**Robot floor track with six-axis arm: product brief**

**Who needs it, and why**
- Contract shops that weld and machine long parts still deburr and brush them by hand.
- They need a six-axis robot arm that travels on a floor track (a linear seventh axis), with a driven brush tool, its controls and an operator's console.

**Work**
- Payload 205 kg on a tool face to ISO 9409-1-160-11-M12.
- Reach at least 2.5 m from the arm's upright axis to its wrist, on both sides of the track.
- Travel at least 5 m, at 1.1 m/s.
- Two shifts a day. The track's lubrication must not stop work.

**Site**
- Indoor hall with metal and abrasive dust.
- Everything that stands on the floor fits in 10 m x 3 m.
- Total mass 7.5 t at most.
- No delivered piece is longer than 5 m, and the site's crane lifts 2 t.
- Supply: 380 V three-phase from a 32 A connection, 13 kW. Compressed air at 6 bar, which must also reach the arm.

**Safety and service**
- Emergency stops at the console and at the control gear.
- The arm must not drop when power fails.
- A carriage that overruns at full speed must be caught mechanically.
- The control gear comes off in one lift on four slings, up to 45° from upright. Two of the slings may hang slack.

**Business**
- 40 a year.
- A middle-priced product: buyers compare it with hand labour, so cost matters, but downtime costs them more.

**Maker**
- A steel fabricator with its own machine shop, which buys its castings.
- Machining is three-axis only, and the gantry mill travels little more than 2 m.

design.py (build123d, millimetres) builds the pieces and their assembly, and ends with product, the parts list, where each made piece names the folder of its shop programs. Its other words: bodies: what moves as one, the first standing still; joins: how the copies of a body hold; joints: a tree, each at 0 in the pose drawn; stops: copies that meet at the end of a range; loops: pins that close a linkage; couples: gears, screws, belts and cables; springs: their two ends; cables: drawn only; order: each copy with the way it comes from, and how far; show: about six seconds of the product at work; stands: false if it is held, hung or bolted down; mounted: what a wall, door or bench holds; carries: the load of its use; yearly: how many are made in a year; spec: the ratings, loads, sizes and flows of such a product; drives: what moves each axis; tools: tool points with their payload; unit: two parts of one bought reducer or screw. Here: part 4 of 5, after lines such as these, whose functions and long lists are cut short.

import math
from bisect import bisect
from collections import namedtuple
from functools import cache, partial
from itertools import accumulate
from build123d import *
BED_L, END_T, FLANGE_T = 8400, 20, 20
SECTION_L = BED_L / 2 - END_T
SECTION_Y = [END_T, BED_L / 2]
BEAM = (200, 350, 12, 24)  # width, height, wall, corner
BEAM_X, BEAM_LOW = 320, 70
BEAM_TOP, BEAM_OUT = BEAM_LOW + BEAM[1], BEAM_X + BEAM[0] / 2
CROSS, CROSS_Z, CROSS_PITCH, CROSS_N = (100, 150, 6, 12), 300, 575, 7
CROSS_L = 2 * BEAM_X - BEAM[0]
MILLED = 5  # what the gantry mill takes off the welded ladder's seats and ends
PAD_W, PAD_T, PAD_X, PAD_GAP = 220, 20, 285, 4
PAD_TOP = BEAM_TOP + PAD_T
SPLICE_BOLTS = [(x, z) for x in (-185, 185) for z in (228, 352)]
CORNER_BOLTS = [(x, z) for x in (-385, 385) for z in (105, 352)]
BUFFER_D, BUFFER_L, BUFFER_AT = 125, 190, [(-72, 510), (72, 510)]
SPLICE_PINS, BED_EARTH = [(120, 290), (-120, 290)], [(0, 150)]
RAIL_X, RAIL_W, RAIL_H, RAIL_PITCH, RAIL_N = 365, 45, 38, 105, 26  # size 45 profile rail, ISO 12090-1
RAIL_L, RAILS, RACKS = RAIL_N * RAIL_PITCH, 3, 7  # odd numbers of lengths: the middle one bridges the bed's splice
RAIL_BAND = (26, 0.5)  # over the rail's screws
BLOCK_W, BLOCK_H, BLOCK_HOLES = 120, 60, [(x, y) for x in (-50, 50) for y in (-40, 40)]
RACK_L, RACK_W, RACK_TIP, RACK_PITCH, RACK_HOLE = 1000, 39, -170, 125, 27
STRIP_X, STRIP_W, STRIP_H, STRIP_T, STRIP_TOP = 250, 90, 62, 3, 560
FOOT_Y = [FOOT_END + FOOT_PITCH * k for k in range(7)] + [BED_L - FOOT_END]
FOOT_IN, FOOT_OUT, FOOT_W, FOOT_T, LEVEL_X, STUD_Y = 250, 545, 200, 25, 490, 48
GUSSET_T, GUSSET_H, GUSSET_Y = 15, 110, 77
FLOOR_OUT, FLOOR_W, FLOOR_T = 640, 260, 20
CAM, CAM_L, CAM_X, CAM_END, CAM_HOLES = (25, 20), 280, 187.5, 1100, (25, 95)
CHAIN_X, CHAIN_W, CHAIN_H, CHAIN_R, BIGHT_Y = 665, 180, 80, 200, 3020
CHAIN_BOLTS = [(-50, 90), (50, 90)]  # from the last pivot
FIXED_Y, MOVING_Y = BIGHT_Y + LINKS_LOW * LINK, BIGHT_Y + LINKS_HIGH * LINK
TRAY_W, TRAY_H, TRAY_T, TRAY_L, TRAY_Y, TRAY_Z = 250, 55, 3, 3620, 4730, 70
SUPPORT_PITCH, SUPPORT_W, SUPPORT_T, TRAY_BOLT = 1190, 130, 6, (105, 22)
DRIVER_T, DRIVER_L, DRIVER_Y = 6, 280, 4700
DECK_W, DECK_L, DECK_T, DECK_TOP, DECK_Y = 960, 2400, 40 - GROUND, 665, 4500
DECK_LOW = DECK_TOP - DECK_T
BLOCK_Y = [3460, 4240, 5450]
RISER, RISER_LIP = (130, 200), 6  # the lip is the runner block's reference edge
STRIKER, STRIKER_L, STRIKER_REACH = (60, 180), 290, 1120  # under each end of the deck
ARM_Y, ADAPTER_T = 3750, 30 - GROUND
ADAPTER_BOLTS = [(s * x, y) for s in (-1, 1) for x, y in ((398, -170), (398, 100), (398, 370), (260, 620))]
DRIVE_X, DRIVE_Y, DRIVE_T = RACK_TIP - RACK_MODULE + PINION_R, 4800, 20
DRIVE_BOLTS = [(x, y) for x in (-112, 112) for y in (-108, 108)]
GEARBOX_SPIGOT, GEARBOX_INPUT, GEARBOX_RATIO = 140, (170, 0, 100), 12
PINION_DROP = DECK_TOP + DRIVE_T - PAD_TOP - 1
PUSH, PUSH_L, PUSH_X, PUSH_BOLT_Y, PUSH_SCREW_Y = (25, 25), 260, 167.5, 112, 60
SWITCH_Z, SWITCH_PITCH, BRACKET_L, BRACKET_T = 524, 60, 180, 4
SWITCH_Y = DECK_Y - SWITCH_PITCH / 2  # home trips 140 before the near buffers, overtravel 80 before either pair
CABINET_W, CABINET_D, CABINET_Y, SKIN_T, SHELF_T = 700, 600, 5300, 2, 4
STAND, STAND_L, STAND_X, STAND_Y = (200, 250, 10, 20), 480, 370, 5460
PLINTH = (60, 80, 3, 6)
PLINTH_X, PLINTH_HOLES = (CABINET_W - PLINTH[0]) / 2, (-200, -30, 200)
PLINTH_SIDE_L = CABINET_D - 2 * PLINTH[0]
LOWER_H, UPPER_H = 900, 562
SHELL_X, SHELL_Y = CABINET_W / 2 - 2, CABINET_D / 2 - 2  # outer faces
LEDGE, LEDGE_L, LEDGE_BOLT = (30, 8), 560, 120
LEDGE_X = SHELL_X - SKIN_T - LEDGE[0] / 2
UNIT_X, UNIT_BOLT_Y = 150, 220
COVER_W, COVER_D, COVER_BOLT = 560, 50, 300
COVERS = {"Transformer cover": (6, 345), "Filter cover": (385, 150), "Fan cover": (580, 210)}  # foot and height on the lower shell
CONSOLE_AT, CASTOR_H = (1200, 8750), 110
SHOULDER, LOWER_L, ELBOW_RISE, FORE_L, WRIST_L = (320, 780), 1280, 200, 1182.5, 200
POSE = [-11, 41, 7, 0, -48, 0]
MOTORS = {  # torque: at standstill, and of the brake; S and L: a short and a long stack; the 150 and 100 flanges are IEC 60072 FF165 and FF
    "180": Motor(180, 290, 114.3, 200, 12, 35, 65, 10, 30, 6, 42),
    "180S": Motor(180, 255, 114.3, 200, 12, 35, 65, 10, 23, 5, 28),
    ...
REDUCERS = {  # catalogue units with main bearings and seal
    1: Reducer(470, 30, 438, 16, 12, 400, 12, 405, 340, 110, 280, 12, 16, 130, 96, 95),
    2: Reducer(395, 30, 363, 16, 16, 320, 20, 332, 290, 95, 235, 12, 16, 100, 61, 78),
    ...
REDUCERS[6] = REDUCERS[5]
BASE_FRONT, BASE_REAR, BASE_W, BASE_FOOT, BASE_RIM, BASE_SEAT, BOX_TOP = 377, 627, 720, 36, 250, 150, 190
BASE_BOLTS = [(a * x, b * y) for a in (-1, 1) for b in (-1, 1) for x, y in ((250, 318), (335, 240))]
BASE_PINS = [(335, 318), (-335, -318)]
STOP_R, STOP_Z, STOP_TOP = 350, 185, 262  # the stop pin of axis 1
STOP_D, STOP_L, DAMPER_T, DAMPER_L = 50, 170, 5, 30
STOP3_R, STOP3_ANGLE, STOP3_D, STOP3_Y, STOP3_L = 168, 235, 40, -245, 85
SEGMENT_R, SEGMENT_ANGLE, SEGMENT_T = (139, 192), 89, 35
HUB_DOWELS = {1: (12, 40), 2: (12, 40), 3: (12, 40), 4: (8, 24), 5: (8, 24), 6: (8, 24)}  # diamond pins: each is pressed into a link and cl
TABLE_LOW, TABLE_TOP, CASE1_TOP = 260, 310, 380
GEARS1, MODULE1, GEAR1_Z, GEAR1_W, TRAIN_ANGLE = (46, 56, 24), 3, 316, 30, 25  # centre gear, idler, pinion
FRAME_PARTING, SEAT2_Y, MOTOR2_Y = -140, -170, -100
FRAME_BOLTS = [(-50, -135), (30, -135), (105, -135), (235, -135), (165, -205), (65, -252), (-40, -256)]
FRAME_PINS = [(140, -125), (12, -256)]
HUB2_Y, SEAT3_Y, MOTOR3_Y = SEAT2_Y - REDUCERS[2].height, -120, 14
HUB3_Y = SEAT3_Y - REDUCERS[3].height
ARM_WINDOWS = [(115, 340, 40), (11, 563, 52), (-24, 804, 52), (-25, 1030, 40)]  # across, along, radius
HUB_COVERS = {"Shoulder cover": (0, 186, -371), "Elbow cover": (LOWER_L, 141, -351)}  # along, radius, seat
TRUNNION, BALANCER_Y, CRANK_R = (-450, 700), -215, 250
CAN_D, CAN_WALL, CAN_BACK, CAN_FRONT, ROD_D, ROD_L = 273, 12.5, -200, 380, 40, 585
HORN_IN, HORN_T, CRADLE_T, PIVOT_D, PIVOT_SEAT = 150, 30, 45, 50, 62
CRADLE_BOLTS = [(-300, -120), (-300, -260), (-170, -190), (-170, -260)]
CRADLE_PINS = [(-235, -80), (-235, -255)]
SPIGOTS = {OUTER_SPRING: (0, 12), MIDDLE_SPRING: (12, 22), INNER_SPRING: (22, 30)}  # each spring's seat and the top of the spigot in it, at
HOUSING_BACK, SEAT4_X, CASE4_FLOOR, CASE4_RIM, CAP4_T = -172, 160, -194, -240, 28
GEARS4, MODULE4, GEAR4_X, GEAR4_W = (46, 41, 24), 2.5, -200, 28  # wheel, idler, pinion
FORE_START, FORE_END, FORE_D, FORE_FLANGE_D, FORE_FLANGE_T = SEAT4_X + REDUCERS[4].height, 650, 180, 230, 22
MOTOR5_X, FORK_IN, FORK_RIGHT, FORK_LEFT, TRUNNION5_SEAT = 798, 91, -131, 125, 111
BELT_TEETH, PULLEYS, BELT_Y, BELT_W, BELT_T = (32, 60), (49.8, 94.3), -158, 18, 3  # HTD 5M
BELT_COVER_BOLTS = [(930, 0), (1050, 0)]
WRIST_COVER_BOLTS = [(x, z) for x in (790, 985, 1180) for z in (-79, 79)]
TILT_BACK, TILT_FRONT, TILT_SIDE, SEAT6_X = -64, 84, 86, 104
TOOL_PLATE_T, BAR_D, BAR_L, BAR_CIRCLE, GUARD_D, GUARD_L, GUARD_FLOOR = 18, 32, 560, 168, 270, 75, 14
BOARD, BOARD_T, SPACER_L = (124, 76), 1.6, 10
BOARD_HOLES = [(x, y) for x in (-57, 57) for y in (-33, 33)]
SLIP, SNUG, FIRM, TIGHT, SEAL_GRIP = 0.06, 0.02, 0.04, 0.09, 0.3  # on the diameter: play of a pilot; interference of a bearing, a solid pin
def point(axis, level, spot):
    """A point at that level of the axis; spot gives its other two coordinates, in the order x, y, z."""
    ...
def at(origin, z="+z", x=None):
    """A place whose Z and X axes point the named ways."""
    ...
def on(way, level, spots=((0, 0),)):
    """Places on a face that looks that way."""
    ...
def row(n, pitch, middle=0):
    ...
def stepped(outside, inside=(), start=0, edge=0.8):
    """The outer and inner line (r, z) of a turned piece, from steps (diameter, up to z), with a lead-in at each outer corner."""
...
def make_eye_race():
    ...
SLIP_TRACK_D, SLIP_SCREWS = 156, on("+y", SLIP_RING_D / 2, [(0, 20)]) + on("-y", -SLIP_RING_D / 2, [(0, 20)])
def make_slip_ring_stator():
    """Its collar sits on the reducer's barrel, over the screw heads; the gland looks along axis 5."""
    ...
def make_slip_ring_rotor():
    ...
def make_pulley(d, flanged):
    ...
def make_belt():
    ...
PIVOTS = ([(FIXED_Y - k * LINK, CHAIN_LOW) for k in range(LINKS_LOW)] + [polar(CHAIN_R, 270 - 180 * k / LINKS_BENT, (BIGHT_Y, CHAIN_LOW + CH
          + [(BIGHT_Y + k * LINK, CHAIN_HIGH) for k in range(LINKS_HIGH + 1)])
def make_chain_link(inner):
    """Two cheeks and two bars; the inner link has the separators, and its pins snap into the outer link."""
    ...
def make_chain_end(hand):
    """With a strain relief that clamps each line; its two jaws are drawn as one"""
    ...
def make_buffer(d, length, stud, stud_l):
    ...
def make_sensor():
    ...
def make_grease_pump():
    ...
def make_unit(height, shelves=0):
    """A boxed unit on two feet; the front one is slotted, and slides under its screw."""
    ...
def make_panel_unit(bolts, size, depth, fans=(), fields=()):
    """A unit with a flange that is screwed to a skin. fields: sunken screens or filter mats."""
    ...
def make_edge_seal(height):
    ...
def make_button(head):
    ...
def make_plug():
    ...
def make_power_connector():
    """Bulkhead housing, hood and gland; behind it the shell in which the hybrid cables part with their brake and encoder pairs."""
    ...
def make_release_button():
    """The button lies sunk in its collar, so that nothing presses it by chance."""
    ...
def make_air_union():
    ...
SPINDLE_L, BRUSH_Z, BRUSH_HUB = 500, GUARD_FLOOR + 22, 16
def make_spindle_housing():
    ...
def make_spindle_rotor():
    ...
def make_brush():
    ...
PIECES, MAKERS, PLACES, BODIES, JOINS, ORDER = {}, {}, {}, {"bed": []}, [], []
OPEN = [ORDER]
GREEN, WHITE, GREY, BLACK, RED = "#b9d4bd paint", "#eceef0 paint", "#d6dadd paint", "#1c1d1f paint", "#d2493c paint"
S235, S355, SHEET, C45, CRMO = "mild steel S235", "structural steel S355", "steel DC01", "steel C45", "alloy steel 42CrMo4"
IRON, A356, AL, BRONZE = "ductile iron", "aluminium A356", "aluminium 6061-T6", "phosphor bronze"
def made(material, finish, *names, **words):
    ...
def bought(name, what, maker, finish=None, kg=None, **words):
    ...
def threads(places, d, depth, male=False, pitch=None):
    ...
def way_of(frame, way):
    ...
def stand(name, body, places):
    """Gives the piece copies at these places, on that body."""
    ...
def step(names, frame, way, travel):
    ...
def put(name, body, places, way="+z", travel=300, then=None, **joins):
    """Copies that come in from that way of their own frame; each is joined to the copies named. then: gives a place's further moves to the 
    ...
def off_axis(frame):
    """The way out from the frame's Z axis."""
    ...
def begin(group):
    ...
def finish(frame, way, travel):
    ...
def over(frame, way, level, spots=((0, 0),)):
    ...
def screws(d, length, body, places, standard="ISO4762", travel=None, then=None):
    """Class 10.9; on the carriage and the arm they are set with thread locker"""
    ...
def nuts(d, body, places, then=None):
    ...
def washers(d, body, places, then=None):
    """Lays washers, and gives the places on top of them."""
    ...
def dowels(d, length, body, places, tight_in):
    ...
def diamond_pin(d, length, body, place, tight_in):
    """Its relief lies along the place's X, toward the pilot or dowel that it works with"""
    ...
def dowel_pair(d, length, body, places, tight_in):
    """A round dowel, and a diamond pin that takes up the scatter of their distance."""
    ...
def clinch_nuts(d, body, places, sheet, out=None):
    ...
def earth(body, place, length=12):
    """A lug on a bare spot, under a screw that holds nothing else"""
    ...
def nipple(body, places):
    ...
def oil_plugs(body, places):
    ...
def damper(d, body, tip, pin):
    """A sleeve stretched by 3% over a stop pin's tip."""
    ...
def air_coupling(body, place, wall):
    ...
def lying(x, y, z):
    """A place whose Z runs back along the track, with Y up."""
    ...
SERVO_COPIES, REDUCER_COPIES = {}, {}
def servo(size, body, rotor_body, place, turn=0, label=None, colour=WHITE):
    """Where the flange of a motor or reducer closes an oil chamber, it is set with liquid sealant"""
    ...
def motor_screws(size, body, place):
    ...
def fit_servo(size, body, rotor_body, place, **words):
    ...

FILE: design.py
RATIOS = {1: 105, 2: 249, 3: 249, 4: 61, 5: 105, 6: 105}


def reducer(axis, case_body, output_body, input_body, place, turn=0, way="+z"):
    r, label = REDUCERS[axis], f"Reducer {axis}"
    what = f"{'hollow ' * (axis in HOLLOW)}cycloidal reducer {RATIOS[axis]}:1 with main bearings, flange {r.d}" + ", input shaft" * (axis == 5)
    taps = threads(on("+z", r.height, hub_bolts(axis)), r.hub_screw, hub_depth(r)) + threads(on("+z", r.height + 6, SLEEVE_BOLTS.get(axis, ())), 4, SLEEVE_TAP)
    names = stand(bought(f"{label} input", what, partial(make_reducer_input, axis), "steel", 0.025 * r.kg), input_body, place)
    names += stand(bought(f"{label} output", what, partial(make_reducer_output, axis), "steel", 0.495 * r.kg, threads=taps), output_body, place * Rot(0, 0, turn))
    names += stand(bought(f"{label} case", what, partial(make_reducer_case, axis), BLACK if axis == 6 else GREY, 0.4 * r.kg), case_body, place)
    names += stand(bought(f"{label} main bearing", what, partial(make_ring, *main_bearing(r)), "chrome", 0.077 * r.kg), case_body, place)
    names += stand(bought(f"{label} lip seal", what, partial(make_ring, *hub_seal(r)), "black plastic", 0.003 * r.kg), case_body, place)
    REDUCER_COPIES[axis] = step(names, place, way, 260)
    return names[:1]


def bearing(name, what, bore, outside, width, inner_body, outer_body, place, way, seat):
    middle = (bore + outside) / 2
    inner = stand(bought(f"{name} inner ring", what, partial(turned, stepped([(middle - 5, width / 3), (middle + 2, 2 * width / 3), (middle - 5, width)], [(bore, width)], edge=0)), "chrome"), inner_body, place)
    outer = stand(bought(f"{name} outer ring", what, partial(turned, stepped([(outside, width)], [(middle - 1, width / 3 - 0.03), (middle + 2 + SLIP, 2 * width / 3 + 0.03), (middle - 1, width)], edge=0)), "chrome"), outer_body, place)
    step(inner + outer, place, way, 120)
    JOINS.append([outer[0], seat[0], "press"])
    return inner


def idler(name, body, case_body, place, turn, seat):
    """A gear on a double-row bearing, on a pin that is pressed into its seat."""
    pin = put("Idler pin", case_body, place * Pos(0, 0, -6), travel=60, press=seat)
    begin(body)
    gear = put(name, body, place * Rot(0, 0, turn))
    JOINS.append([*bearing("Idler bearing", "double-row ball bearing 3206, 30 x 62 x 24", 30, 62, 24, case_body, body, place, "-z", gear), *pin, "press"])
    finish(place, "+z", 80)
    put("Gear retainer", case_body, place * Pos(0, 0, 24), travel=40)
    screws(10, 20, case_body, [place * Pos(0, 0, 24 + RETAINER_T)])


WORLD = Location()

# ---- bed: two welded ladder sections on levelling feet
made(S355, GREEN, "Beam", "Cross member", "Section flange", "End plate")
made(S355, "steel", *PADS[1], *PADS[-1])
made(S235, GREEN, "Strip post", "Cover strip", "Gusset", "Chain tray", "Tray support")
made(S235, GREEN, "Foot plate", threads=threads(*FOOT_CUTS[0][1:4]))
made(S235, BLACK, "Floor plate", threads=threads(*FLOOR_CUTS[0][1:4]))
made(S235, BLACK, "Limit flag")
FEET = [[[Pos(0, y, 0) * Rot(0, 0, turn) for y in FOOT_Y if start < y < start + SECTION_L] for turn in (0, 180)] for start in SECTION_Y]
ALL_FEET = [foot for ladder in FEET for side in ladder for foot in side]
floor_plates = put("Floor plate", "bed", ALL_FEET)
for start, feet, group in zip(SECTION_Y, FEET, ("near section", "far section")):
    begin(group)
    back = start + SECTION_L
    beams = put("Beam", "bed", lying(BEAM_X, back - FLANGE_T, BEAM_LOW + BEAM[1] / 2), "+y")
    rungs = put("Cross member", "bed", [at((-CROSS_L / 2, y, CROSS_Z), "+x") for y in row(CROSS_N, CROSS_PITCH, start + SECTION_L / 2)], "-z", weld=beams)
    beams = beams + put("Beam", "bed", lying(-BEAM_X, back - FLANGE_T, BEAM_LOW + BEAM[1] / 2), "-x", weld=rungs)
    front = put("Section flange", "bed", lying(0, start + FLANGE_T, 0), weld=beams)
    rear = put("Section flange", "bed", at((0, back - FLANGE_T, 0), "+y", "-x"), weld=beams)
    for beam, side, s in zip(beams, feet, (1, -1)):
        soles = put("Foot plate", "bed", [foot * Pos(0, 0, BEAM_LOW - FOOT_T) for foot in side], "-z", weld=[beam])
        gussets = put("Gusset", "bed", [foot * lying(BEAM_OUT, y + GUSSET_T / 2, BEAM_LOW) for foot in side for y in (-GUSSET_Y - GUSSET_T / 2, GUSSET_Y + GUSSET_T / 2)], "+x", weld=[beam])
        JOINS += [[gusset, soles[k // 2], "weld"] for k, gusset in enumerate(gussets)]
        for name, (middle, length) in zip(PADS[s], PAD_SPANS):
            if start < middle < back:
                top = put(name, "bed", Pos(s * PAD_X, middle, BEAM_TOP), weld=[beam])
                put("Strip post", "bed", [Pos(s * STRIP_X, start + y, PAD_TOP + MILLED) for y in POST_Y if abs(start + y - middle) < length / 2], weld=top)
    if start > END_T:
        dowels(16, 40, "bed", on("-y", start, SPLICE_PINS[:1]), front)
    else:
        dowels(16, 40, "bed", on("+y", back, SPLICE_PINS[1:]), rear)
    finish(WORLD, "+y", 800)
BED_LUGS = [earth("bed", at(point("y", y, BED_EARTH[0]), way, "-z")) for y, way in ((BED_L / 2 - FLANGE_T, "-y"), (BED_L / 2 + FLANGE_T, "+y"), (BED_L - END_T - FLANGE_T, "-y"))]
splice = washers(20, "bed", on("-y", BED_L / 2 - FLANGE_T, SPLICE_BOLTS))
screws(20, 70, "bed", splice, "ISO4017")
nuts(20, "bed", on("+y", BED_L / 2 + FLANGE_T, SPLICE_BOLTS))
nuts(24, "bed", [foot * Pos(LEVEL_X, 0, BEAM_LOW) for foot in ALL_FEET])
screws(24, 90, "bed", [foot * Pos(LEVEL_X, 0, FLOOR_T + 90) for foot in ALL_FEET], "ISO4017")  # levelling screws
screws(20, 100, "bed", [foot * Pos(x, y, 100) for foot in ALL_FEET for x, y in STUDS], "ROD")
nuts(20, "bed", [foot * Pos(x, y, BEAM_LOW) for foot in ALL_FEET for x, y in STUDS])

GUIDE, RACK_SET = "profile rail guide size 45, preloaded, with flanged ball blocks", "helical rack and pinion set, module 4, hardened and ground"
for y in RAIL_Y:  # rails and racks are cramped to their shoulders while their screws are tightened
    put(bought("Rail", GUIDE, make_rail, "chrome", 28.4), "bed", [Pos(s * RAIL_X, y, PAD_TOP) for s in (-1, 1)])
screws(12, 35, "bed", on("+z", PAD_TOP + RAIL_H - 17, RAIL_SCREWS))
for k, s in enumerate((-1, 1), 1):
    put(bought("Rail band", "self-adhesive stainless cover band for a size 45 profile rail", make_rail_band, "chrome", 0.85), "bed", Pos(s * RAIL_X, BED_L / 2, PAD_TOP + RAIL_H - RAIL_BAND[1]),
        glue=[f"Rail-{k + 2 * n}" for n in range(RAILS)])
for y in RACK_Y:
    put(bought("Rack", RACK_SET, make_rack, "blackened steel", 10.2), "bed", Pos(RACK_TIP, y, PAD_TOP))
screws(8, 45, "bed", on("+z", PAD_TOP + RACK_W - 9, RACK_SCREWS))
for seat in PADS[-1]:
    dowels(8, 50, "bed", on("+z", PAD_TOP + 10, over_pad(seat, RACK_DOWELS)), [seat + "-1"])
put("Limit flag", "bed", [at((CAM_X, CAM_END, PAD_TOP + CAM[1] / 2), "+y", "-x"), lying(CAM_X, BED_L - CAM_END, PAD_TOP + CAM[1] / 2)], "+y")
screws(6, 25, "bed", on("+z", PAD_TOP + CAM[1] - CAM_SINK, CAM_SCREWS))
for start in SECTION_Y:
    put("Cover strip", "bed", [lying(s * STRIP_X, start + SECTION_L - 1, STRIP_TOP) for s in (-1, 1)], "+y")
screws(8, 16, "bed", on("+z", STRIP_TOP, [(s * STRIP_X, start + y) for s in (-1, 1) for start in SECTION_Y for y in POST_Y]), "ISO7380")
BLOCKS = [(s * RAIL_X, y) for s in (-1, 1) for y in BLOCK_Y]
put(bought("Runner block", GUIDE, make_runner_block, "blackened steel", 3.7, threads=threads(on("+z", BLOCK_H, BLOCK_HOLES), 12, 22)), "carriage", on("+z", PAD_TOP, BLOCKS), "+y", 5200)
bought("Buffer", "cellular polyurethane buffer 125 x 190, 2 kJ, stud M12", partial(make_buffer, BUFFER_D, BUFFER_L, 12, 12), "black plastic", 1.4, threads=threads(on("+z", 0), 12, 12, True))
for end in (lying(0, END_T, 0), at((0, BED_L - END_T, 0), "+y", "-x")):
    put("End plate", "bed", end)
    screws(16, 45, "bed", washers(16, "bed", over(end, "+z", END_T, CORNER_BOLTS)), "ISO4017")
    screws(20, 70, "bed", washers(20, "bed", over(end, "+z", END_T, SPLICE_BOLTS)), "ISO4017")
    nuts(20, "bed", over(end, "-z", -FLANGE_T, SPLICE_BOLTS))
    put("Buffer", "bed", over(end, "-z", 0, BUFFER_AT))
supports = put("Tray support", "bed", [lying(CHAIN_X, y + SUPPORT_W / 2, 0) for y in row(7, SUPPORT_PITCH, TRAY_Y)], "+y")
put("Chain tray", "bed", lying(CHAIN_X, TRAY_Y, TRAY_Z), "+y")
put("Chain tray", "bed", at((CHAIN_X, TRAY_Y, TRAY_Z), "+y", "-x"), "+y")
screws(6, 10, "bed", on("+z", TRAY_Z + TRAY_T, [(CHAIN_X + x, TRAY_Y + s * y) for s in (-1, 1) for x, y in TRAY_HOLES]), "ISO7380")
LINK_PLACES = [Pos(CHAIN_X, (a[0] + b[0]) / 2, (a[1] + b[1]) / 2) * Rot(math.degrees(math.atan2(b[1] - a[1], b[0] - a[0])), 0, 0) for a, b in zip(PIVOTS, PIVOTS[1:])]
for name, maker in (("Chain end", partial(make_chain_end, 1)), ("Moving chain end", partial(make_chain_end, -1)), ("Inner link", partial(make_chain_link, True)), ("Outer link", partial(make_chain_link, False))):
    bought(name, "energy chain 148 x 60 inside, R200, 37 links, with separators and strain-relief end brackets", maker, "black plastic", material="PA6-GF30")
step(stand("Chain end", "bed", Pos(CHAIN_X, *PIVOTS[0])) + stand("Moving chain end", "carriage", Pos(CHAIN_X, *PIVOTS[-1]) * Rot(0, 180, 0))
     + [stand(("Inner link", "Outer link")[k % 2], f"link {k + 1}", place)[0] for k, place in enumerate(LINK_PLACES)], WORLD, "+z", 700)
screws(6, 20, "bed", on("+z", TRAY_Z + TRAY_T + 10, shifted(CHAIN_BOLTS, (CHAIN_X, FIXED_Y))))
nuts(6, "bed", on("-z", TRAY_Z, shifted(CHAIN_BOLTS, (CHAIN_X, FIXED_Y))))
AIR_IN = Pos(CHAIN_X + AIR_LANE, AIR_IN_Y, TRAY_Z + TRAY_T) * Rot(0, 0, 180)
air_coupling("bed", AIR_IN, TRAY_T)

# ---- carriage and track drive
made(S355, GREEN, "Deck", "Riser", "Striker", "Cabinet stand")
made(S355, GREY, "Arm adapter")
made(S235, BLACK, "Drive plate", "Push block", "Chain driver", "Sensor bracket", "Pinion guard", "Guard end")
risers = put("Riser", "carriage", [Pos(x, y, PAD_TOP + BLOCK_H - RISER_LIP) * Rot(0, 0, 180 * (x < 0)) * Pos(RISER_SHIFT, 0) for x, y in BLOCKS])
for riser, spots in zip(risers, RISER_DOWELS):
    dowels(12, 24, "carriage", on("+z", DECK_LOW, spots), [riser])
begin("deck")
deck = put("Deck", "carriage", Pos(0, DECK_Y, DECK_LOW))
put("Striker", "carriage", [at((-STRIKER_L / 2, y, DECK_LOW - STRIKER[1] / 2), "+x") for y in STRIKER_Y], "-y")
screws(16, 50, "carriage", on("+z", DECK_TOP - 17, STRIKER_BOLTS))
put(bought("Deck grommet", "rubber grommet 64", make_deck_grommet, "black rubber", 0.02, material="rubber"), "carriage", on("+z", DECK_TOP, DECK_WAYS), press=deck)
DECK_LUG = earth("carriage", *on("+z", DECK_TOP, DECK_EARTH))
put(bought("Line clip", "clip for six 4 mm tubes, stud M6", make_line_clip, "black plastic", 0.012, threads=threads(on("+z", 0), 6, 10, True)), "carriage",
    on("-z", DECK_LOW, CLIPS_ALONG) + [p * Rot(0, 0, 90) for p in on("-z", DECK_LOW, CLIPS_ACROSS)], travel=200)
begin("pinion guard")
NIP = at((NIP_X, DRIVE_Y, 0), "+x")
put("Pinion guard", "carriage", [NIP, NIP * at((0, 0, NIP_L), "-z", "-x")], "-z", weld=put("Guard end", "carriage", NIP * Pos(0, 0, NIP_L)))
finish(WORLD, "-z", 100)
screws(8, 16, "carriage", on("-z", DECK_LOW - SKIN_T, NIP_BOLTS))
put("Sensor bracket", "carriage", lying(0, SWITCH_Y + BRACKET_L / 2, 0), "-y")
screws(8, 20, "carriage", on("-z", DECK_LOW - BRACKET_T, BRACKET_BOLTS))
SENSORS = [(CAM_X, y) for y in row(3, SWITCH_PITCH, SWITCH_Y)]  # home, near and far overtravel
put(bought("Proximity sensor", "inductive proximity sensor M18, range 8, 24 V, PNP, with lock nut", make_sensor, "brass", 0.08, threads=threads(on("+z", 0), 18, 60, True, 1)), "carriage", on("+z", SWITCH_Z, SENSORS), travel=70)
finish(WORLD, "+z", 400)
screws(12, 170, "carriage", on("+z", DECK_TOP - 13, RISER_BOLTS))
put("Cabinet stand", "carriage", [lying(s * STAND_X, STAND_BACK, DECK_TOP + STAND[1] / 2) for s in (-1, 1)], "+y")
screws(12, 35, "carriage", on("+z", DECK_TOP + STAND[2], STAND_BOLTS), travel=300)
adapter = put("Arm adapter", "carriage", Pos(0, ARM_Y, DECK_TOP))
screws(16, 60, "carriage", on("+z", DECK_TOP + ADAPTER_T, shifted(ADAPTER_BOLTS, (0, ARM_Y))))
put("Chain driver", "carriage", lying(0, DRIVER_Y + DRIVER_L, 0), "+y")
screws(8, 20, "carriage", on("+z", DECK_TOP + DRIVER_T, DRIVER_BOLTS))
screws(6, 16, "carriage", on("-z", CHAIN_TOP - 10, shifted(CHAIN_BOLTS, (CHAIN_X, MOVING_Y))))
put(bought("Grease pump", "central grease pump 24 V with distributor", make_grease_pump, "grey plastic", 3), "carriage", Pos(*PUMP_AT, DECK_TOP))
screws(8, 20, "carriage", on("+z", DECK_TOP + 8, shifted(PUMP_BOLTS, PUMP_AT)))

DRIVE = Pos(DRIVE_X, DRIVE_Y, DECK_TOP + DRIVE_T)
TRACK_MOTOR = DRIVE * at(GEARBOX_INPUT, "-x")
GEARBOX = f"right-angle planetary gearbox {GEARBOX_RATIO}:1, 3 arcmin, 700 Nm, splined shaft DIN 5480"
begin("track drive")
step(stand(bought("Gearbox case", GEARBOX, make_gearbox_case, GREY, 20, threads=threads(over(INPUT_FACE, "+z", 0, motor_bolts("180")), 12, 22)), "carriage", DRIVE)
     + stand(bought("Gearbox output", GEARBOX, make_gearbox_output, "steel", 10, threads=threads(on("-z", 1 - PINION_DROP), 16, 32)), "pinion", DRIVE * Rot(0, 0, PINION_TURN))
     + stand(bought("Gearbox input", GEARBOX, make_gearbox_input, "steel", 2.5), "track rotor", TRACK_MOTOR), WORLD, "+z", 400)
put("Drive plate", "carriage", DRIVE * Pos(0, 0, -DRIVE_T), "-z")
screws(12, 35, "carriage", over(DRIVE, "+z", 16, GEARBOX_BOLTS))
put(bought("Track pinion", RACK_SET, make_track_pinion, "steel", 1.3), "pinion", DRIVE * Pos(0, 0, -PINION_DROP) * Rot(0, 0, PINION_TURN), "-z", 60)
put("Track pinion retainer", "pinion", over(DRIVE, "-z", -PINION_DROP))
screws(16, 30, "pinion", over(DRIVE, "-z", -PINION_DROP - RETAINER_T), "ISO4017")
fit_servo("180S", "carriage", "track rotor", TRACK_MOTOR, label="Track motor", colour=BLACK)
OPEN.pop()
ORDER.append({"put": ["@track drive"], "path": [[12, 0, 0], [0, 0, 500]]})  # lowered beside the rack, then slid into mesh
screws(16, 45, "carriage", washers(16, "carriage", over(DRIVE, "+z", 0, DRIVE_BOLTS)), "ISO4017")
put("Push block", "carriage", lying(DRIVE_X + PUSH_X, DRIVE_Y + PUSH_L / 2, DECK_TOP + PUSH[1] / 2), "+x")
screws(10, 45, "carriage", on("+z", DECK_TOP + PUSH[1], PUSH_BOLTS))
PUSH_SCREWS = [(s * PUSH_SCREW_Y, PUSH[1] / 2 - DRIVE_T) for s in (-1, 1)]
nuts(10, "carriage", over(DRIVE, "+x", PUSH_X + PUSH[0] / 2, PUSH_SCREWS))
screws(10, 45, "carriage", over(DRIVE, "+x", 148 + 45, PUSH_SCREWS), "ISO4017")

# ---- the arm's frames, as it stands
BASE = Pos(0, ARM_Y, DECK_TOP + ADAPTER_T) * Rot(0, 0, -90)
TURRET = BASE * Rot(0, 0, POSE[0])
LOWER = TURRET * Pos(SHOULDER[0], 0, SHOULDER[1]) * Rot(0, POSE[1], 0)
ELBOW = LOWER * Pos(0, 0, LOWER_L) * Rot(0, POSE[2], 0)
FORE = ELBOW * Pos(0, 0, ELBOW_RISE) * Rot(POSE[3], 0, 0)
TILT = FORE * Pos(FORE_L, 0, 0) * Rot(0, POSE[4], 0)
FLANGE = TILT * Rot(POSE[5], 0, 0) * at((WRIST_L, 0, 0), "+x")

made(IRON, WHITE, "Arm base", "Turntable", "Shoulder frame", "Lower arm", "Elbow housing", "Forearm", "Tilt housing")
made(A356, WHITE, "Swing gear case", "Roll gear case", "Roll gear cap", "Wrist housing", "Belt cover", "Wrist cover")
made("case-hardening steel 16MnCr5", "steel", *GEARS)
made(CRMO, "steel", "Idler pin", "Crank pin", "Balancer pivot", "Drive tube", "Wrist trunnion", "Tool flange")
made(CRMO, "chrome", "Balancer rod")
made(C45, "blackened steel", "Stop pin", "Elbow stop pin", "Stop dog")
made(S355, "steel", "Centring ring", "Spring plate", "Gear retainer", "Track pinion retainer", "Bearing retainer")
made(S355, WHITE, "Cradle foot", "Cradle horn", "Balancer can", "Balancer front cap", "Balancer rear cap", "Rod eye", "Stop segment")
made(S235, WHITE, "Plug plate", "Shoulder cover", "Elbow cover", "Hose bracket")
made(BRONZE, "bronze", "Flanged bush", "Pivot bush")
made(AL, "aluminium", "Motor plate", "Motor adapter", "Tool plate", "Tool bar", "Sleeve collar")
made(S355, "blackened steel", "Swing sleeve", "Roll sleeve")
made(AL, RED, "Brush guard")
made("spring steel", "blackened steel", "Outer spring", "Middle spring", "Inner spring")
made("FR4", "green plastic", "Brake board")

# ---- axis 1
dowel_pair(12, 40, "carriage", over(BASE, "+z", 0, BASE_PINS), adapter)
begin("base and turret")
table = put("Turntable", "turret", TURRET)
dowels(12, 40, "turret", over(TURRET, "+z", TABLE_TOP, FRAME_PINS), table)  # pins are pressed into the bare castings, so that no bearing takes the force
dowels(16, 40, "turret", over(TURRET, "+z", TABLE_TOP, CRADLE_PINS), table)
dowel_pair(8, 24, "turret", over(TURRET, "+z", TABLE_TOP, CASE1_PINS), table)
IDLER = TURRET * Pos(*IDLER_AT, GEAR1_Z)
idler("Idler gear", "idler", "turret", IDLER, TRAIN_ANGLE + 180 / GEARS1[1], table)
put("Shoulder frame", "turret", TURRET)
screws(16, 50, "turret", over(TURRET, "-z", TABLE_HEADS, FRAME_BOLTS))
input1 = reducer(1, "turret", "carriage", "swing input", TURRET * at((0, 0, TABLE_LOW), "-z"), POSE[0])
screws(12, 50, "turret", over(TURRET, "-z", TABLE_LOW - REDUCERS[1].flange, case_bolts(1)))
put("Swing sleeve", "carriage", BASE * Pos(0, 0, BASE_SEAT - 6), "-z")
screws(4, 10, "carriage", over(BASE, "-z", BASE_SEAT - 6 - SLEEVE_FLANGE_T, SLEEVE_BOLTS[1]))
put("Stop dog", "turret", TURRET * at((-DOG_R - DOG_L / 2, 0, DOG_SEAT - DOG[1] / 2), "+x"), "-y")
screws(20, 70, "turret", over(TURRET, "+z", DOG_HEADS, DOG_BOLTS))
oil_plugs("turret", [TURRET * port for port in FRAME_PORTS])
STOP2 = TURRET * at(point("y", STOP2_FLOOR - STOP_L, STOP2_AT), "+y")
damper(STOP_D, "turret", over(STOP2, "-z", 0), put("Stop pin", "turret", STOP2, "-z"))
screws(10, 40, "turret", over(TURRET, "+y", STOP2_HEAD, [STOP2_AT]))
begin("base")
base = put("Arm base", "carriage", BASE)
diamond_pin(*HUB_DOWELS[1], "carriage", over(BASE, "+z", BASE_SEAT, hub_pin(1)), base)
damper(STOP_D, "carriage", BASE * Pos(STOP_R, 0, STOP_TOP), put("Stop pin", "carriage", BASE * Pos(STOP_R, 0, STOP_TOP - STOP_L)))
screws(10, 20, "carriage", over(BASE, "+x", STOP_R + STOP_PIN[0][1][0] + 20, [(0, STOP_SCREW_Z)]), "ISO4026")
finish(WORLD, "-z", 300)
screws(16, 60, "carriage", over(BASE, "-z", BASE_WEB, hub_bolts(1)))
finish(WORLD, "+z", 400)
screws(24, 65, "carriage", washers(24, "carriage", over(BASE, "+z", BASE_FOOT, BASE_BOLTS), off_axis(BASE)), "ISO4017", then=off_axis(BASE))
PLUG_PLATE = BASE * PLUG_FACE
begin("plug plate")
put("Plug plate", "carriage", PLUG_PLATE)
POWER = PLUG_PLATE * Pos(*POWER_AT, PLUG_PLATE_T)
put(bought("Power connector", "keyed rectangular modular connector size 24B, 690 V, 6 x 70 A + 12 x 40 A + earth, with hood and harness shell", make_power_connector, GREY, 1.1), "carriage", POWER)

screws(4, 10, "carriage", over(POWER, "+z", POWER_FLANGE, POWER_BOLTS), travel=150)
for name, insert, spot in (("Signal plug", "24 V, 3 x 16 A and six screened pairs", PLUGS["signals"]), ("Base plug", "400 V 40 A, 3 poles and earth", PLUGS["spindle"])):
    put(bought(name, f"keyed circular connector M32, {insert}", make_plug, "black plastic", 0.25, threads=threads(on("+z", 0), 32, 18, True, 1.5)), "carriage", over(PLUG_PLATE, "+z", PLUG_PLATE_T, [spot]))
put(bought("Release button", "shrouded push button M12 x 1, 24 V 3 A, IP67", make_release_button, "steel", 0.012, threads=threads(on("+z", 0), 12, RELEASE_L, True, 1)), "carriage", over(PLUG_PLATE, "+z", PLUG_PLATE_T, RELEASE_BUTTONS))
put(bought("Air union", "bulkhead union M20 x 1.5 for a 16 mm hose", make_air_union, "brass", 0.15, threads=threads(on("+z", 0), 20, 18, True, 1.5)), "carriage", over(PLUG_PLATE, "+z", PLUG_PLATE_T, [PLUGS["air"]]))
bought("Spacer", "spacer M3 x 10, male-female", partial(turned, ([(1.5, -5), (1.5, 0), (2.75, 0), (2.75, SPACER_L)], [(0, -5), (0, 3), (1.5, 3), (1.5, SPACER_L)])), "brass", 0.002,
       threads=threads(on("+z", 0), 3, 5, True) + threads(on("+z", SPACER_L), 3, 7))
put("Spacer", "carriage", over(PLUG_PLATE, "-z", 0, shifted(BOARD_HOLES, BOARD_AT)), travel=30)
BOARD_PLACE = PLUG_PLATE * at((*BOARD_AT, -SPACER_L), "-z")
put("Brake board", "carriage", BOARD_PLACE, travel=40)
screws(3, 6, "carriage", over(BOARD_PLACE, "+z", BOARD_T, BOARD_HOLES))
finish(PLUG_PLATE, "+z", 70)
screws(6, 16, "carriage", over(PLUG_PLATE, "+z", PLUG_PLATE_T, PLUG_BOLTS))

MOTOR1 = TURRET * at((*MOTOR1_AT, CASE1_TOP), "-z")
put("Centre gear", "swing input", TURRET * Pos(0, 0, GEAR1_Z) * Rot(0, 0, TRAIN_ANGLE), travel=70, press=input1)
OPEN[-1].append({"put": stand("Swing gear case", "turret", TURRET), "path": [way_of(TURRET, (0, 0, 75)), way_of(TURRET, (0, 400, 0))]})
put(bought("Swing seal", "radial lip seal 70 x 100 x 10, FKM", partial(make_ring, SWING_SEAL_D - SEAL_GRIP, 100 + SEAL_GRIP, -10, 0), "black rubber", 0.06, material="rubber"), "turret", TURRET * Pos(0, 0, CASE1_TOP), travel=30, press=["Swing gear case-1"])
screws(10, 90, "turret", over(TURRET, "+z", CASE1_TOP, CASE1_BOLTS))
oil_plugs("turret", [TURRET * port for port in CASE1_PORTS])
SWING_PINION = MOTOR1 * Pos(0, 0, CASE1_TOP - GEAR1_Z - GEAR1_W) * Rot(0, 0, -TRAIN_ANGLE)
begin("swing motor")
servo("180", "turret", "rotor 1", MOTOR1, turn=-TRAIN_ANGLE)
put("Swing pinion", "rotor 1", SWING_PINION, travel=80)
screws(8, HUB_WALL, "rotor 1", [SWING_PINION * PINION_SCREW[0]], "ISO4026")
finish(WORLD, "+z", 120)
motor_screws("180", "turret", MOTOR1)
put(bought("Harness clamp", "lined hose clamp 48 on a post M10", partial(make_post_clamp, HARNESS_D, -CLAMP_SEAT[1], 10), "zinc steel", 0.2, threads=threads(on("+z", 0), 10, 16, True)), "turret", TURRET * at(CLAMP_SEAT, "+y"))

# ---- axis 2 and the balancer
MOTOR2 = TURRET * at(point("y", MOTOR2_Y, SHOULDER), "-y")
reducer(2, "turret", "lower arm", "rotor 2", TURRET * at(point("y", SEAT2_Y, SHOULDER), "-y"), -POSE[1])
screws(16, 55, "turret", over(TURRET, "-y", SEAT2_Y - REDUCERS[2].flange, case_bolts(2, SHOULDER)))
fit_servo("180", "turret", "rotor 2", MOTOR2)
CAN = TURRET * Pos(TRUNNION[0], BALANCER_Y, TRUNNION[1]) * Rot(0, 90 - BALANCER_TILT, 0)  # Z toward the crank pin
begin("lower arm")
lower_arm = put("Lower arm", "lower arm", LOWER)
diamond_pin(*HUB_DOWELS[2], "lower arm", over(LOWER, "+y", HUB2_Y, hub_pin(2)), lower_arm)
diamond_pin(*HUB_DOWELS[3], "lower arm", over(LOWER, "+y", HUB3_Y, hub_pin(3, (0, LOWER_L))), lower_arm)
STOP3 = LOWER * at(point("y", STOP3_Y, STOP3_AT), "+y")
damper(STOP3_D, "lower arm", STOP3 * Pos(0, 0, STOP3_L), put("Elbow stop pin", "lower arm", STOP3, press=lower_arm))
EYE, EYE_JOINT = CAN * at((0, 0, BALANCER_L), "+y"), "spherical plain bearing GE50-LO, 50 x 75 x 50"
begin("rod eye")
eye = put("Rod eye", "balancer rod", CAN * at((0, -EYE_T / 2, BALANCER_L), "+y", "+z"))
eye_ball, eye_race = step(stand(bought("Eye bearing inner ring", EYE_JOINT, make_eye_ball, "steel", 0.3), "lower arm", EYE)
                          + stand(bought("Eye bearing outer ring", EYE_JOINT, make_eye_race, "steel", 0.27), "balancer rod", EYE), EYE, "+z", 120)
JOINS.append([eye_race, *eye, "press"])
finish(EYE, "+z", 300)
put("Crank pin", "lower arm", over(LOWER, "+y", EAR_Y, [CRANK]), press=lower_arm + [eye_ball])
screws(12, 40, "lower arm", over(LOWER, "-y", CRANK_HEAD, [CRANK]))
nipple("lower arm", over(LOWER, "+y", EAR_Y + 58, [CRANK]))
put(bought("Harness grommet", "split rubber grommet 82 for a bundle of 48", make_harness_grommet, "black rubber", 0.15, material="rubber"), "lower arm", over(LOWER, "+y", -226, ARM_WINDOWS[:1]), press=lower_arm)
# The harness is clamped below the upper window and lies free in it, so that it leans aside as the roll gear case swings past
put("Harness clamp", "lower arm", over(LOWER, "+y", ARM_CLAMP_Y, [ARM_CLAMP_AT]), travel=20, then=lambda _: [way_of(LOWER, (0, 0, ARM_WINDOWS[2][1] - ARM_CLAMP_AT[1])), way_of(LOWER, (0, 300, 0))])
put(bought("Window grommet", "split rubber edge grommet 81 x 74", make_window_grommet, "black rubber", 0.03, material="rubber"), "lower arm",
    LOWER * at(point("y", WINDOW_Y, ARM_WINDOWS[-1]), "+y") * Rot(WINDOW_LEAN, 0, 0), snap=lower_arm)
screws(20, 70, "balancer rod", over(CAN, "-z", BALANCER_L - EYE_BACK - 38), "ROD")
finish(LOWER, "-y", 300)
screws(16, 65, "lower arm", over(LOWER, "-y", HUB2_WEB, hub_bolts(2)))
begin("cradle")
cradle = put("Cradle foot", "turret", TURRET * Pos(0, 0, TABLE_TOP))
put("Cradle horn", "turret", [TURRET * lying(0, BALANCER_Y + y, 0) for y in (HORN_IN + HORN_T, -HORN_IN)], "+y", weld=cradle)
finish(WORLD, "+z", 200)
screws(20, 80, "turret", over(TURRET, "+z", TABLE_TOP + CRADLE_T, CRADLE_BOLTS))
begin("balancer")
can = put("Balancer can", "balancer", CAN)
front_cap = put("Balancer front cap", "balancer", CAN * Pos(0, 0, CAN_FRONT), weld=can)
rod_bush = put("Flanged bush", "balancer", CAN * Pos(0, 0, CAN_FRONT + 20), press=front_cap)
put(bought("Rod wiper", "rod wiper 40 x 52 x 7, NBR", partial(make_ring, ROD_D - SEAL_GRIP, WIPER_D + SEAL_GRIP, 0, WIPER_T), "black rubber", 0.015, material="rubber"), "balancer", CAN * Pos(0, 0, CAN_FRONT + 20 + WIPER_T), press=rod_bush)
for way, y in (("+y", BUSH_SEAT), ("-y", -BUSH_SEAT)):
    put("Pivot bush", "balancer", over(CAN, way, y), press=can)
SPRINGS = {put(name, "balancer", CAN * Pos(0, 0, SPRING_START + SPIGOTS[spring][0]), "-z", 700)[0]: spring for name, spring in zip(("Outer spring", "Middle spring", "Inner spring"), SPIGOTS)}
put("Balancer rod", "balancer rod", CAN * Pos(0, 0, ROD_START), travel=600)
PISTON_PLACE = CAN * Pos(0, 0, SPRING_START - PISTON_T)
begin("spring plate")
put("Spring plate", "balancer rod", PISTON_PLACE)
bought("Guide band", "PTFE-bronze guide band 15 x 1.5, cut to length", partial(make_ring, GUIDE_GROOVE[0], GUIDE_GROOVE[0] + 2 * GUIDE_T, *GUIDE_GROOVE[1:]), "brown plastic", 0.05, material="PTFE", flexible=True)
OPEN[-1].append({"put": stand("Guide band", "balancer rod", PISTON_PLACE), "in_place": "wound"})
finish(CAN, "-z", 300)
screws(20, 60, "balancer rod", over(PISTON_PLACE, "-z", PISTON_SUNK))
put("Balancer rear cap", "balancer", over(CAN, "-z", CAN_BACK))
screws(6, 25, "balancer", over(CAN, "-z", CAN_BACK - 12, CAP_BOLTS))
finish(CAN, "-z", 900)
for way, y in (("+y", BALANCER_Y + HORN_IN + HORN_T), ("-y", BALANCER_Y - HORN_IN - HORN_T)):
    pivot = TURRET * at(point("y", y, TRUNNION), way)
    put("Balancer pivot", "turret", pivot, travel=80)
    screws(10, 35, "turret", over(pivot, "+z", 12, PIVOT_BOLTS))
    nipple("turret", over(pivot, "+z", 12))

# ---- axes 3 and 4
MOTOR3, MOTOR4 = ELBOW * at((0, MOTOR3_Y, 0), "-y"), ELBOW * at((HOUSING_BACK, *MOTOR4_AT), "-x", "-y")
begin("elbow")
housing = put("Elbow housing", "elbow", ELBOW)
dowels(8, 24, "elbow", over(ELBOW, "-x", HOUSING_BACK, CASE4_PINS), housing)
reducer(3, "elbow", "lower arm", "rotor 3", ELBOW * at((0, SEAT3_Y, 0), "-y"), POSE[2])
FLANGE3 = ELBOW * at((0, SEAT3_Y - REDUCERS[3].flange, 0), "-y")
screws(12, 45, "elbow", over(FLANGE3, "+z", 0, case_bolts(3)[2:-2]))
put("Stop segment", "elbow", FLANGE3)
screws(12, 80, "elbow", over(FLANGE3, "+z", SEGMENT_T, SEGMENT_BOLTS))
oil_plugs("elbow", [ELBOW * port for port in HOUSING_PORTS])
finish(ELBOW, "+y", 300)
screws(16, 60, "lower arm", over(LOWER, "-y", HUB3_WEB, hub_bolts(3, (0, LOWER_L))))
for name, (along, r, seat) in HUB_COVERS.items():
    put(name, "lower arm", over(LOWER, "-y", seat, [(0, along)]))
    screws(6, 16, "lower arm", over(LOWER, "-y", seat - HUB_COVER_T, cover_bolts(name, (0, along))), "ISO7380")
fit_servo("150L", "elbow", "rotor 3", MOTOR3)
reducer(4, "elbow", "forearm", "drive tube", ELBOW * at((SEAT4_X, *AXIS4), "+x"))
screws(10, 40, "elbow", over(ELBOW, "+x", SEAT4_X + REDUCERS[4].flange, case_bolts(4, AXIS4)))
begin("roll drive")
roll_case = put("Roll gear case", "elbow", ELBOW)
dowel_pair(6, 16, "elbow", over(ELBOW, "-x", CASE4_RIM, CAP4_PINS), roll_case)
put(bought("Tube seal", "radial lip seal 70 x 85 x 8, FKM", partial(make_ring, TUBE_D - SEAL_GRIP, 85 + SEAL_GRIP, -8, 0), "black rubber", 0.03, material="rubber"), "elbow", over(ELBOW, "+x", HOUSING_BACK, [AXIS4]), press=roll_case)
tube_ring = bearing("Tube bearing", "ball bearing 6913, 65 x 90 x 13", 65, 90, 13, "drive tube", "elbow", ELBOW * at((CASE4_FLOOR, *AXIS4), "+x"), "-z", roll_case)
put("Bearing retainer", "elbow", over(ELBOW, "-x", CASE4_FLOOR, [AXIS4]), travel=80)
screws(5, 10, "elbow", over(ELBOW, "-x", CASE4_FLOOR - BEARING_RETAINER_T, shifted(BEARING_RETAINER_BOLTS, AXIS4)), "ISO7380")
ROLL_IDLER = ELBOW * at((GEAR4_X, *IDLER4_AT), "-x")
idler("Roll idler", "roll idler", "elbow", ROLL_IDLER, 0, roll_case)
tube = put("Drive tube", "drive tube", over(ELBOW, "+x", 0, [AXIS4]), press=tube_ring)
put("Roll wheel", "drive tube", over(ELBOW, "-x", GEAR4_X, [AXIS4]), press=tube)
fit_servo("150", "elbow", "rotor 4", MOTOR4, turn=180 / GEARS4[2])
finish(ELBOW, "-x", 500)
screws(10, 30, "elbow", over(ELBOW, "-x", CASE4_FLOOR + 10, CASE4_BOLTS))
put("Roll pinion", "rotor 4", ELBOW * at((GEAR4_X, *MOTOR4_AT), "-x", "-y") * Rot(0, 0, 180 / GEARS4[2]))
put("Gear retainer", "rotor 4", over(ELBOW, "-x", GEAR4_X - GEAR4_W, [MOTOR4_AT]))
screws(10, 20, "rotor 4", over(ELBOW, "-x", GEAR4_X - GEAR4_W - RETAINER_T, [MOTOR4_AT]), "ISO4017")
begin("roll cap")
roll_cap = put("Roll gear cap", "elbow", ELBOW)
put(bought("Sleeve seal", "radial lip seal 46 x 62 x 7, FKM", partial(make_ring, ROLL_SLEEVE_D - SEAL_GRIP, SLEEVE_SEAL_D + SEAL_GRIP, -SLEEVE_SEAL_T, 0), "black rubber", 0.02, material="rubber"), "elbow",
    over(ELBOW, "+x", SLEEVE_SEAL_X, [AXIS4]), press=roll_cap)
put(bought("Roll seal", "radial lip seal 62 x 85 x 10, FKM", partial(make_ring, ROLL_SEAL_D - SEAL_GRIP, 85 + SEAL_GRIP, -10, 0), "black rubber", 0.04, material="rubber"), "elbow", over(ELBOW, "+x", CASE4_RIM, [AXIS4]), press=roll_cap)
finish(ELBOW, "-x", 300)
screws(6, 25, "elbow", over(ELBOW, "-x", CASE4_RIM - 12, CAP4_BOLTS))
oil_plugs("elbow", [ELBOW * port for port in CAP4_PORTS])
collar = put("Sleeve collar", "forearm", over(FORE, "-x", FORE_START + 6), "-z", 60)
screws(4, 10, "forearm", over(FORE, "+x", FORE_START + 6 + SLEEVE_FLANGE_T, SLEEVE_BOLTS[4]))
put("Roll sleeve", "forearm", over(FORE, "-x", FORE_START + 10), "-z", 560, glue=collar)  # with retaining compound; a fitting cone leads its far end through the seal in the gear cap
for clamp in (MOTOR_CLAMP, WRIST_CLAMP):
    put(bought(f"Harness clamp {clamp.d}", f"lined hose clamp {clamp.d} on a post M8", partial(make_post_clamp, clamp.d, clamp.reach, 8), "zinc steel", 0.1, threads=threads(on("+z", 0), 8, 12.8, True)), "elbow", ELBOW * clamp.seat, travel=40)
put("Hose bracket", "elbow", ELBOW * lying(0, 60, 0), "+y")
screws(8, 16, "elbow", over(ELBOW, "+z", BRACKET_SEAT + HOSE_BRACKET.t, TOP_HOLES[2:]))
AIR_OUT = ELBOW * Pos(*COUPLING_AT, COUPLING_Z)
air_coupling("elbow", AIR_OUT, HOSE_BRACKET.t)

# ---- forearm, axes 5 and 6
MOTOR5, MOTOR6 = FORE * at((MOTOR5_X, FORK_RIGHT, 0), "-y"), TILT * at((TILT_FRONT, 0, 0), "+x", "-z")  # the socket of motor 6 looks into the open fork
SEAT5_Y = FORK_RIGHT - REDUCERS[5].flange
off_forearm = off_axis(FORE * at((0, 0, 0), "+x"))
begin("forearm")
forearm = put("Forearm", "forearm", FORE)
for way, level in (("-x", FORE_START), ("+x", FORE_END)):
    diamond_pin(*HUB_DOWELS[4], "forearm", over(FORE, way, level, hub_pin(4)), forearm)
finish(FORE, "+x", 300)
screws(10, 40, "forearm", over(FORE, "+x", FORE_START + FORE_FLANGE_T, hub_bolts(4)), then=off_forearm)
put("Centring ring", "forearm", over(FORE, "+x", FORE_END - 8))
put("Wrist housing", "forearm", FORE, "+x")
screws(10, 45, "forearm", over(FORE, "-x", FORE_END - FORE_FLANGE_T, hub_bolts(4)), then=off_forearm)  # a long ball-end bit reaches these past the reducer, 7 degrees off line
begin("tilt housing")
tilt_housing = put("Tilt housing", "wrist", TILT)
bearing("Wrist bearing", "ball bearing 6818, 90 x 115 x 13, sealed", 90, 115, 13, "forearm", "wrist", TILT * at((0, TILT_SIDE - 13, 0), "+y"), "+z", tilt_housing)
finish(FORE, "+x", 300)
diamond_pin(*HUB_DOWELS[5], "wrist", over(TILT, "-y", -TILT_SIDE, hub_pin(5)), tilt_housing)  # ram and anvil reach it through the bores of the two cheeks
reducer(5, "forearm", "wrist", "bend input", FORE * at((FORE_L, SEAT5_Y, 0), "+y"), POSE[4], "-z")
screws(8, 35, "forearm", over(FORE, "-y", SEAT5_Y, case_bolts(5, AXIS5)))
screws(10, 35, "wrist", over(TILT, "+y", -70, hub_bolts(5)))
put("Wrist trunnion", "forearm", over(FORE, "+y", TRUNNION5_SEAT, [AXIS5]))
screws(8, 25, "forearm", over(FORE, "+y", TRUNNION5_SEAT + 10, shifted(TRUNNION5_BOLTS, AXIS5)))
begin("bend motor")
put("Motor plate", "forearm", MOTOR5)
fit_servo("100", "forearm", "rotor 5", MOTOR5)
finish(FORE, "-y", 300)
screws(6, 25, "forearm", over(MOTOR5, "+z", 10, MOTOR_PLATE_BOLTS))
for name, teeth, d, body, spot, kg in (("Motor pulley", BELT_TEETH[0], PULLEYS[0], "rotor 5", MOTOR5_AT, 0.09), ("Reducer pulley", BELT_TEETH[1], PULLEYS[1], "bend input", AXIS5, 0.33)):
    pulley, shaft_r = FORE * at(point("y", BELT_Y, spot), "-y"), MOTORS["100"].shaft / 2
    put(bought(name, f"toothed pulley HTD 5M, {teeth} teeth", partial(make_pulley, d, spot == MOTOR5_AT), "aluminium", kg, threads=threads(on("-x", -d / 2, [(0, BELT_W / 2)]), 6, d / 2 - shaft_r)), body, pulley)
    screws(6, 12, body, over(pulley, "-x", -shaft_r - 12, [(0, BELT_W / 2)]), "ISO4026")
# The belt is endless: it is hung on the flanged pulley and slid onto the plain one. Its teeth aren't drawn
ORDER.append({"put": stand(bought("Belt", "toothed belt HTD 1000-5M-15", make_belt, "black rubber", 0.06, material="rubber"), "forearm", FORE), "in_place": "wound"})
put("Belt cover", "forearm", FORE, "-y")
screws(6, 70, "forearm", over(FORE, "-y", BELT_COVER_OUT + 3, BELT_COVER_BOLTS))
begin("flange motor")
put("Motor adapter", "wrist", MOTOR6)
fit_servo("100", "wrist", "rotor 6", MOTOR6, turn=90)
finish(TILT, "+x", 300)
reducer(6, "wrist", "tool", "rotor 6", TILT * at((SEAT6_X, 0, 0), "+x"))
screws(8, 50, "wrist", over(TILT, "+x", SEAT6_X + REDUCERS[6].flange, case_bolts(6)))
put("Wrist cover", "forearm", FORE, "+y")
screws(6, 30, "forearm", over(FORE, "+y", WRIST_COVER_OUT - 4, WRIST_COVER_BOLTS))
put(bought("Cable clamp", "lined cable clamp 12 on a post M6", partial(make_post_clamp, SPINDLE_CABLE, CLIP_REACH, 6), "black plastic", 0.03, threads=threads(on("+z", 0), 6, 9.6, True)), "forearm",
    [p * Rot(0, 0, 90) for p in over(FORE, "+y", WRIST_COVER_OUT, WRIST_CLIPS)], travel=40)

SLIP_RING, SLIP_UNIT = TILT * at((SLIP_RING_X, 0, 0), "+x"), "through-bore slip ring 136, three poles and earth, 400 V 16 A, IP65"
step(stand(bought("Slip ring stator", SLIP_UNIT, make_slip_ring_stator, "black plastic", 1.1, threads=threads(SLIP_SCREWS, 6, 21)), "wrist", SLIP_RING)
     + stand(bought("Slip ring rotor", SLIP_UNIT, make_slip_ring_rotor, "black plastic", 0.4), "tool", SLIP_RING), SLIP_RING, "+z", 120)
for place in SLIP_SCREWS:
    screws(6, 20, "wrist", [SLIP_RING * place * Pos(0, 0, 20 - (SLIP_RING_D - REDUCERS[6].barrel + SLIP) / 2)], "ISO4026")
begin("tool flange")
tool_flange = put("Tool flange", "tool", FLANGE * Pos(0, 0, -FLANGE_L))
diamond_pin(*HUB_DOWELS[6], "tool", over(FLANGE, "-z", -FLANGE_L, hub_pin(6)), tool_flange)
dowels(12, 24, "tool", over(FLANGE, "+z", 0, [TOOL_PIN]), tool_flange)
finish(FLANGE, "+z", 300)
screws(10, 30, "tool", over(FLANGE, "+z", -20, hub_bolts(6)))

# ---- tool: a spindle with a face brush, in a cage of four bars
NOSE = FLANGE * Pos(0, 0, TOOL_PLATE_T + BAR_L)
SPINDLE = "spindle motor 380 V 3 kW, 3000 rpm"
put("Tool plate", "tool", FLANGE)
screws(12, 35, "tool", over(FLANGE, "+z", TOOL_PLATE_T, TOOL_BOLTS))
screws(12, 40, "tool", over(FLANGE, "+z", TOOL_PLATE_T + 24, BARS), "ROD")
put("Tool bar", "tool", over(FLANGE, "+z", TOOL_PLATE_T, BARS), travel=60)
step(stand(bought("Spindle housing", SPINDLE, make_spindle_housing, "#3a3d40 paint", 12, threads=threads(on("+z", 0, SPINDLE_BOLTS), 8, 19)), "tool", NOSE)
     + stand(bought("Spindle rotor", SPINDLE, make_spindle_rotor, "steel", 5, threads=threads(on("+z", BRUSH_Z + 36), 20, 36, True)), "brush", NOSE), NOSE, "+z", 600)
put("Brush guard", "tool", NOSE)
screws(12, 35, "tool", over(NOSE, "+z", GUARD_FLOOR, BARS))
screws(8, 30, "tool", over(NOSE, "+z", GUARD_FLOOR, SPINDLE_BOLTS))
put(bought("Brush", "abrasive face brush 246, hub M20", make_brush, "black plastic", 2.5, threads=threads(on("-z", 0), 20, BRUSH_HUB)), "brush", NOSE * Pos(0, 0, BRUSH_Z), travel=80)
nuts(20, "brush", over(NOSE, "+z", BRUSH_Z + BRUSH_HUB))  # or it would spin off as the spindle brakes

# ---- cabinet and console, on the same plinth and floor
made(S235, BLACK, "Plinth front", "Plinth side")
made(S235, "steel", "Plinth sleeve")
made(S235, GREY, "Cabinet floor", "Cabinet roof", "Cabinet ledge", "Cable hook")
made(SHEET, GREY, "Lower shell", "Upper shell", "Lower back panel", "Upper back panel", "Side panel", *COVERS, "Console hood", "Console side", "Console inlet side", "Console front")
made("acrylic", "clear", "Console pane")
made(S235, GREY, "Corner plate")
CABINET = Pos(0, CABINET_Y, DECK_TOP + STAND[1] + PLINTH[1] + SHELF_T)
UPPER = CABINET * Pos(0, 0, LOWER_H + SHELF_T)
CONSOLE = Pos(*CONSOLE_AT, CASTOR_H + PLINTH[1] + SHELF_T)


def plinth(frame, body, bolts):
    z = -SHELF_T - PLINTH[1] / 2
    sides = put("Plinth side", body, frame * lying(-PLINTH_X, PLINTH_SIDE_L / 2, z), "-y")
    fronts = put("Plinth front", body, [frame * at((-CABINET_W / 2, s * (CABINET_D - PLINTH[0]) / 2, z), "+x") for s in (-1, 1)], "-y", weld=sides)
    sides = sides + put("Plinth side", body, frame * lying(PLINTH_X, PLINTH_SIDE_L / 2, z), "-y", weld=fronts)
    put("Plinth sleeve", body, over(frame, "+z", -SHELF_T - SLEEVE_L, bolts), travel=100)
    return sides


def shelf(name, frame, body, units, lug_way, welded_to=()):
    """A floor with its nuts, its cable entry plate and its earth lug."""
    floor = put("Cabinet floor", body, frame * Pos(0, 0, -SHELF_T), weld=welded_to)
    clinch_nuts(6, body, over(frame, "-z", -SHELF_T, unit_bolts(*units) + FLOOR_EARTH), floor)
    put(bought(f"{name} cable grommet", "split cable entry plate 200 x 44 with strain relief", partial(make_entry_plate, name), "black rubber", 0.18, material="rubber"), body, frame * Pos(0, SLOT_Y, 0), press=floor)
    return floor, earth(body, frame * at((*FLOOR_EARTH[0], 0), "+z", lug_way), 10)


def unit(name, what, height, shelves, kg, body, frame, side, look=BLACK):
    front, back = over(frame, "+z", 8, unit_bolts(side))
    screws(6, 16, body, [front], travel=40, then=lambda _: [[0, 700, 0]])
    put(bought(name, what, partial(make_unit, height, shelves), look, kg), body, [frame * Pos(side * UNIT_X, 0, 0)], "+y", 30, lambda _: [[0, 0, 35], [0, 700, 0]])
    screws(6, 16, body, [back], travel=40, then=lambda _: [[0, 700, 0]])


def skin_screws(body, frame, way, level, spots):
    """Their seats are left bare, so that they earth the panel that they hold."""
    screws(5, 10, body, over(frame, way, level, spots), "ISO7380")


def skin_nuts(body, frame, places, sheet, out):
    """A nut behind each of these places on the skin."""
    clinch_nuts(5, body, [frame * p * at((0, 0, -SKIN_T), "-z") for p in places], sheet, out)


def panel_unit(name, what, bolts, size, depth, look, kg, body, place, fans=(), fields=()):
    put(bought(name, what, partial(make_panel_unit, bolts, size, depth, fans, fields), look, kg), body, place, travel=100)
    skin_screws(body, place, "+z", 4, bolts)


def buttons(name, what, head, look, body, places, then=None):
    put(bought(name, what, partial(make_button, head), look, 0.07, threads=threads(on("+z", 0), 22, 44, True, 1)), body, places, travel=70)
    put(bought("Button ring", "fixing ring M22 x 1", partial(make_ring, 22, 30, 0, 6), "black plastic", 0.003, threads=threads(on("+z", 6), 22, 6, pitch=1)), body, [p * at((0, 0, -SKIN_T), "-z") for p in places], travel=50 + 40 * bool(then), then=then)


def close_back(name, body, frame, level, height):
    """A back panel with a rubber seal round its edge"""
    place = frame * at((0, level, 0), "+y", "-x")
    begin(name.lower())
    seal = bought(f"{name} seal", "EPDM edge seal, cut to length", partial(make_edge_seal, height), "black rubber", 0.03, material="rubber EPDM")
    put(seal, body, place, glue=put(name, body, place))
    finish(place, "+z", 300)
    skin_screws(body, frame, "+y", level + SKIN_T, door_bolts(height))


STOP_BUTTON = ("Stop button", "emergency stop button 22 mm, two channels, 24 V", 40, "red plastic")
SIDE = CABINET * at((SHELL_X, *SIDE_PANEL_AT), "+x")
CABINET_BOLTS, CASTORS = ([(s * PLINTH_X, y) for s in (-1, 1) for y in holes] for holes in (PLINTH_HOLES[1:], PLINTH_HOLES[::2]))
begin("drive cabinet")
floor, LOWER_LUG = shelf("Lower", CABINET, "carriage", (-1, 1), "+x", plinth(CABINET, "carriage", CABINET_BOLTS))
shell = put("Lower shell", "carriage", CABINET, weld=floor)
skin_nuts("carriage", CABINET, LOWER_SHELL_NUTS, shell, [0, 0, 1000])
put("Cabinet ledge", "carriage", [CABINET * lying(s * LEDGE_X, LEDGE_L / 2, LOWER_H - LEDGE[1] / 2) for s in (-1, 1)], "+y", weld=shell)
finish(WORLD, "+z", 300)
screws(10, 100, "carriage", over(CABINET, "+z", 0, CABINET_BOLTS))
unit("Transformer", "transformer and mains filter 380 V 13 kVA with 25 A breakers and earth bar", 330, 0, 60, "carriage", CABINET, 1)
unit("Servo drives", "servo drive unit 380 V, eight axes, 3 x 60 A and 5 x 35 A peak, safe torque off", 820, 4, 32, "carriage", CABINET, -1)
panel_unit("Cooler", "heat sink with braking resistor and two fans 24 V 12 W", COOLER_BOLTS, (410, 500), 26, BLACK, 9, "carriage", CABINET * at((0, -SHELL_Y, COOLER_Z), "-y"), [(-120, 60), (20, 60)])
panel_unit("Intake filter", "cabinet air filter 410 x 170, IP54, with gasket and exchangeable G4 mat", INTAKE_BOLTS, (410, 170), 20, "grey plastic", 0.7, "carriage", CABINET * at((0, -SHELL_Y, INTAKE_Z), "-y"), fields=[(-190, 190, -70, 70)])
for name in ("Transformer cover", "Filter cover"):
    put(name, "carriage", CABINET * Pos(0, -SHELL_Y, COVERS[name][0]), "-y", 60)
begin("fan cover")
put("Cable hook", "carriage", CABINET * at(point("y", -SHELL_Y - COVER_D, HOOK_AT), "+x"), "-x", weld=put("Fan cover", "carriage", CABINET * Pos(0, -SHELL_Y, COVERS["Fan cover"][0])))
finish(WORLD, "-y", 60)
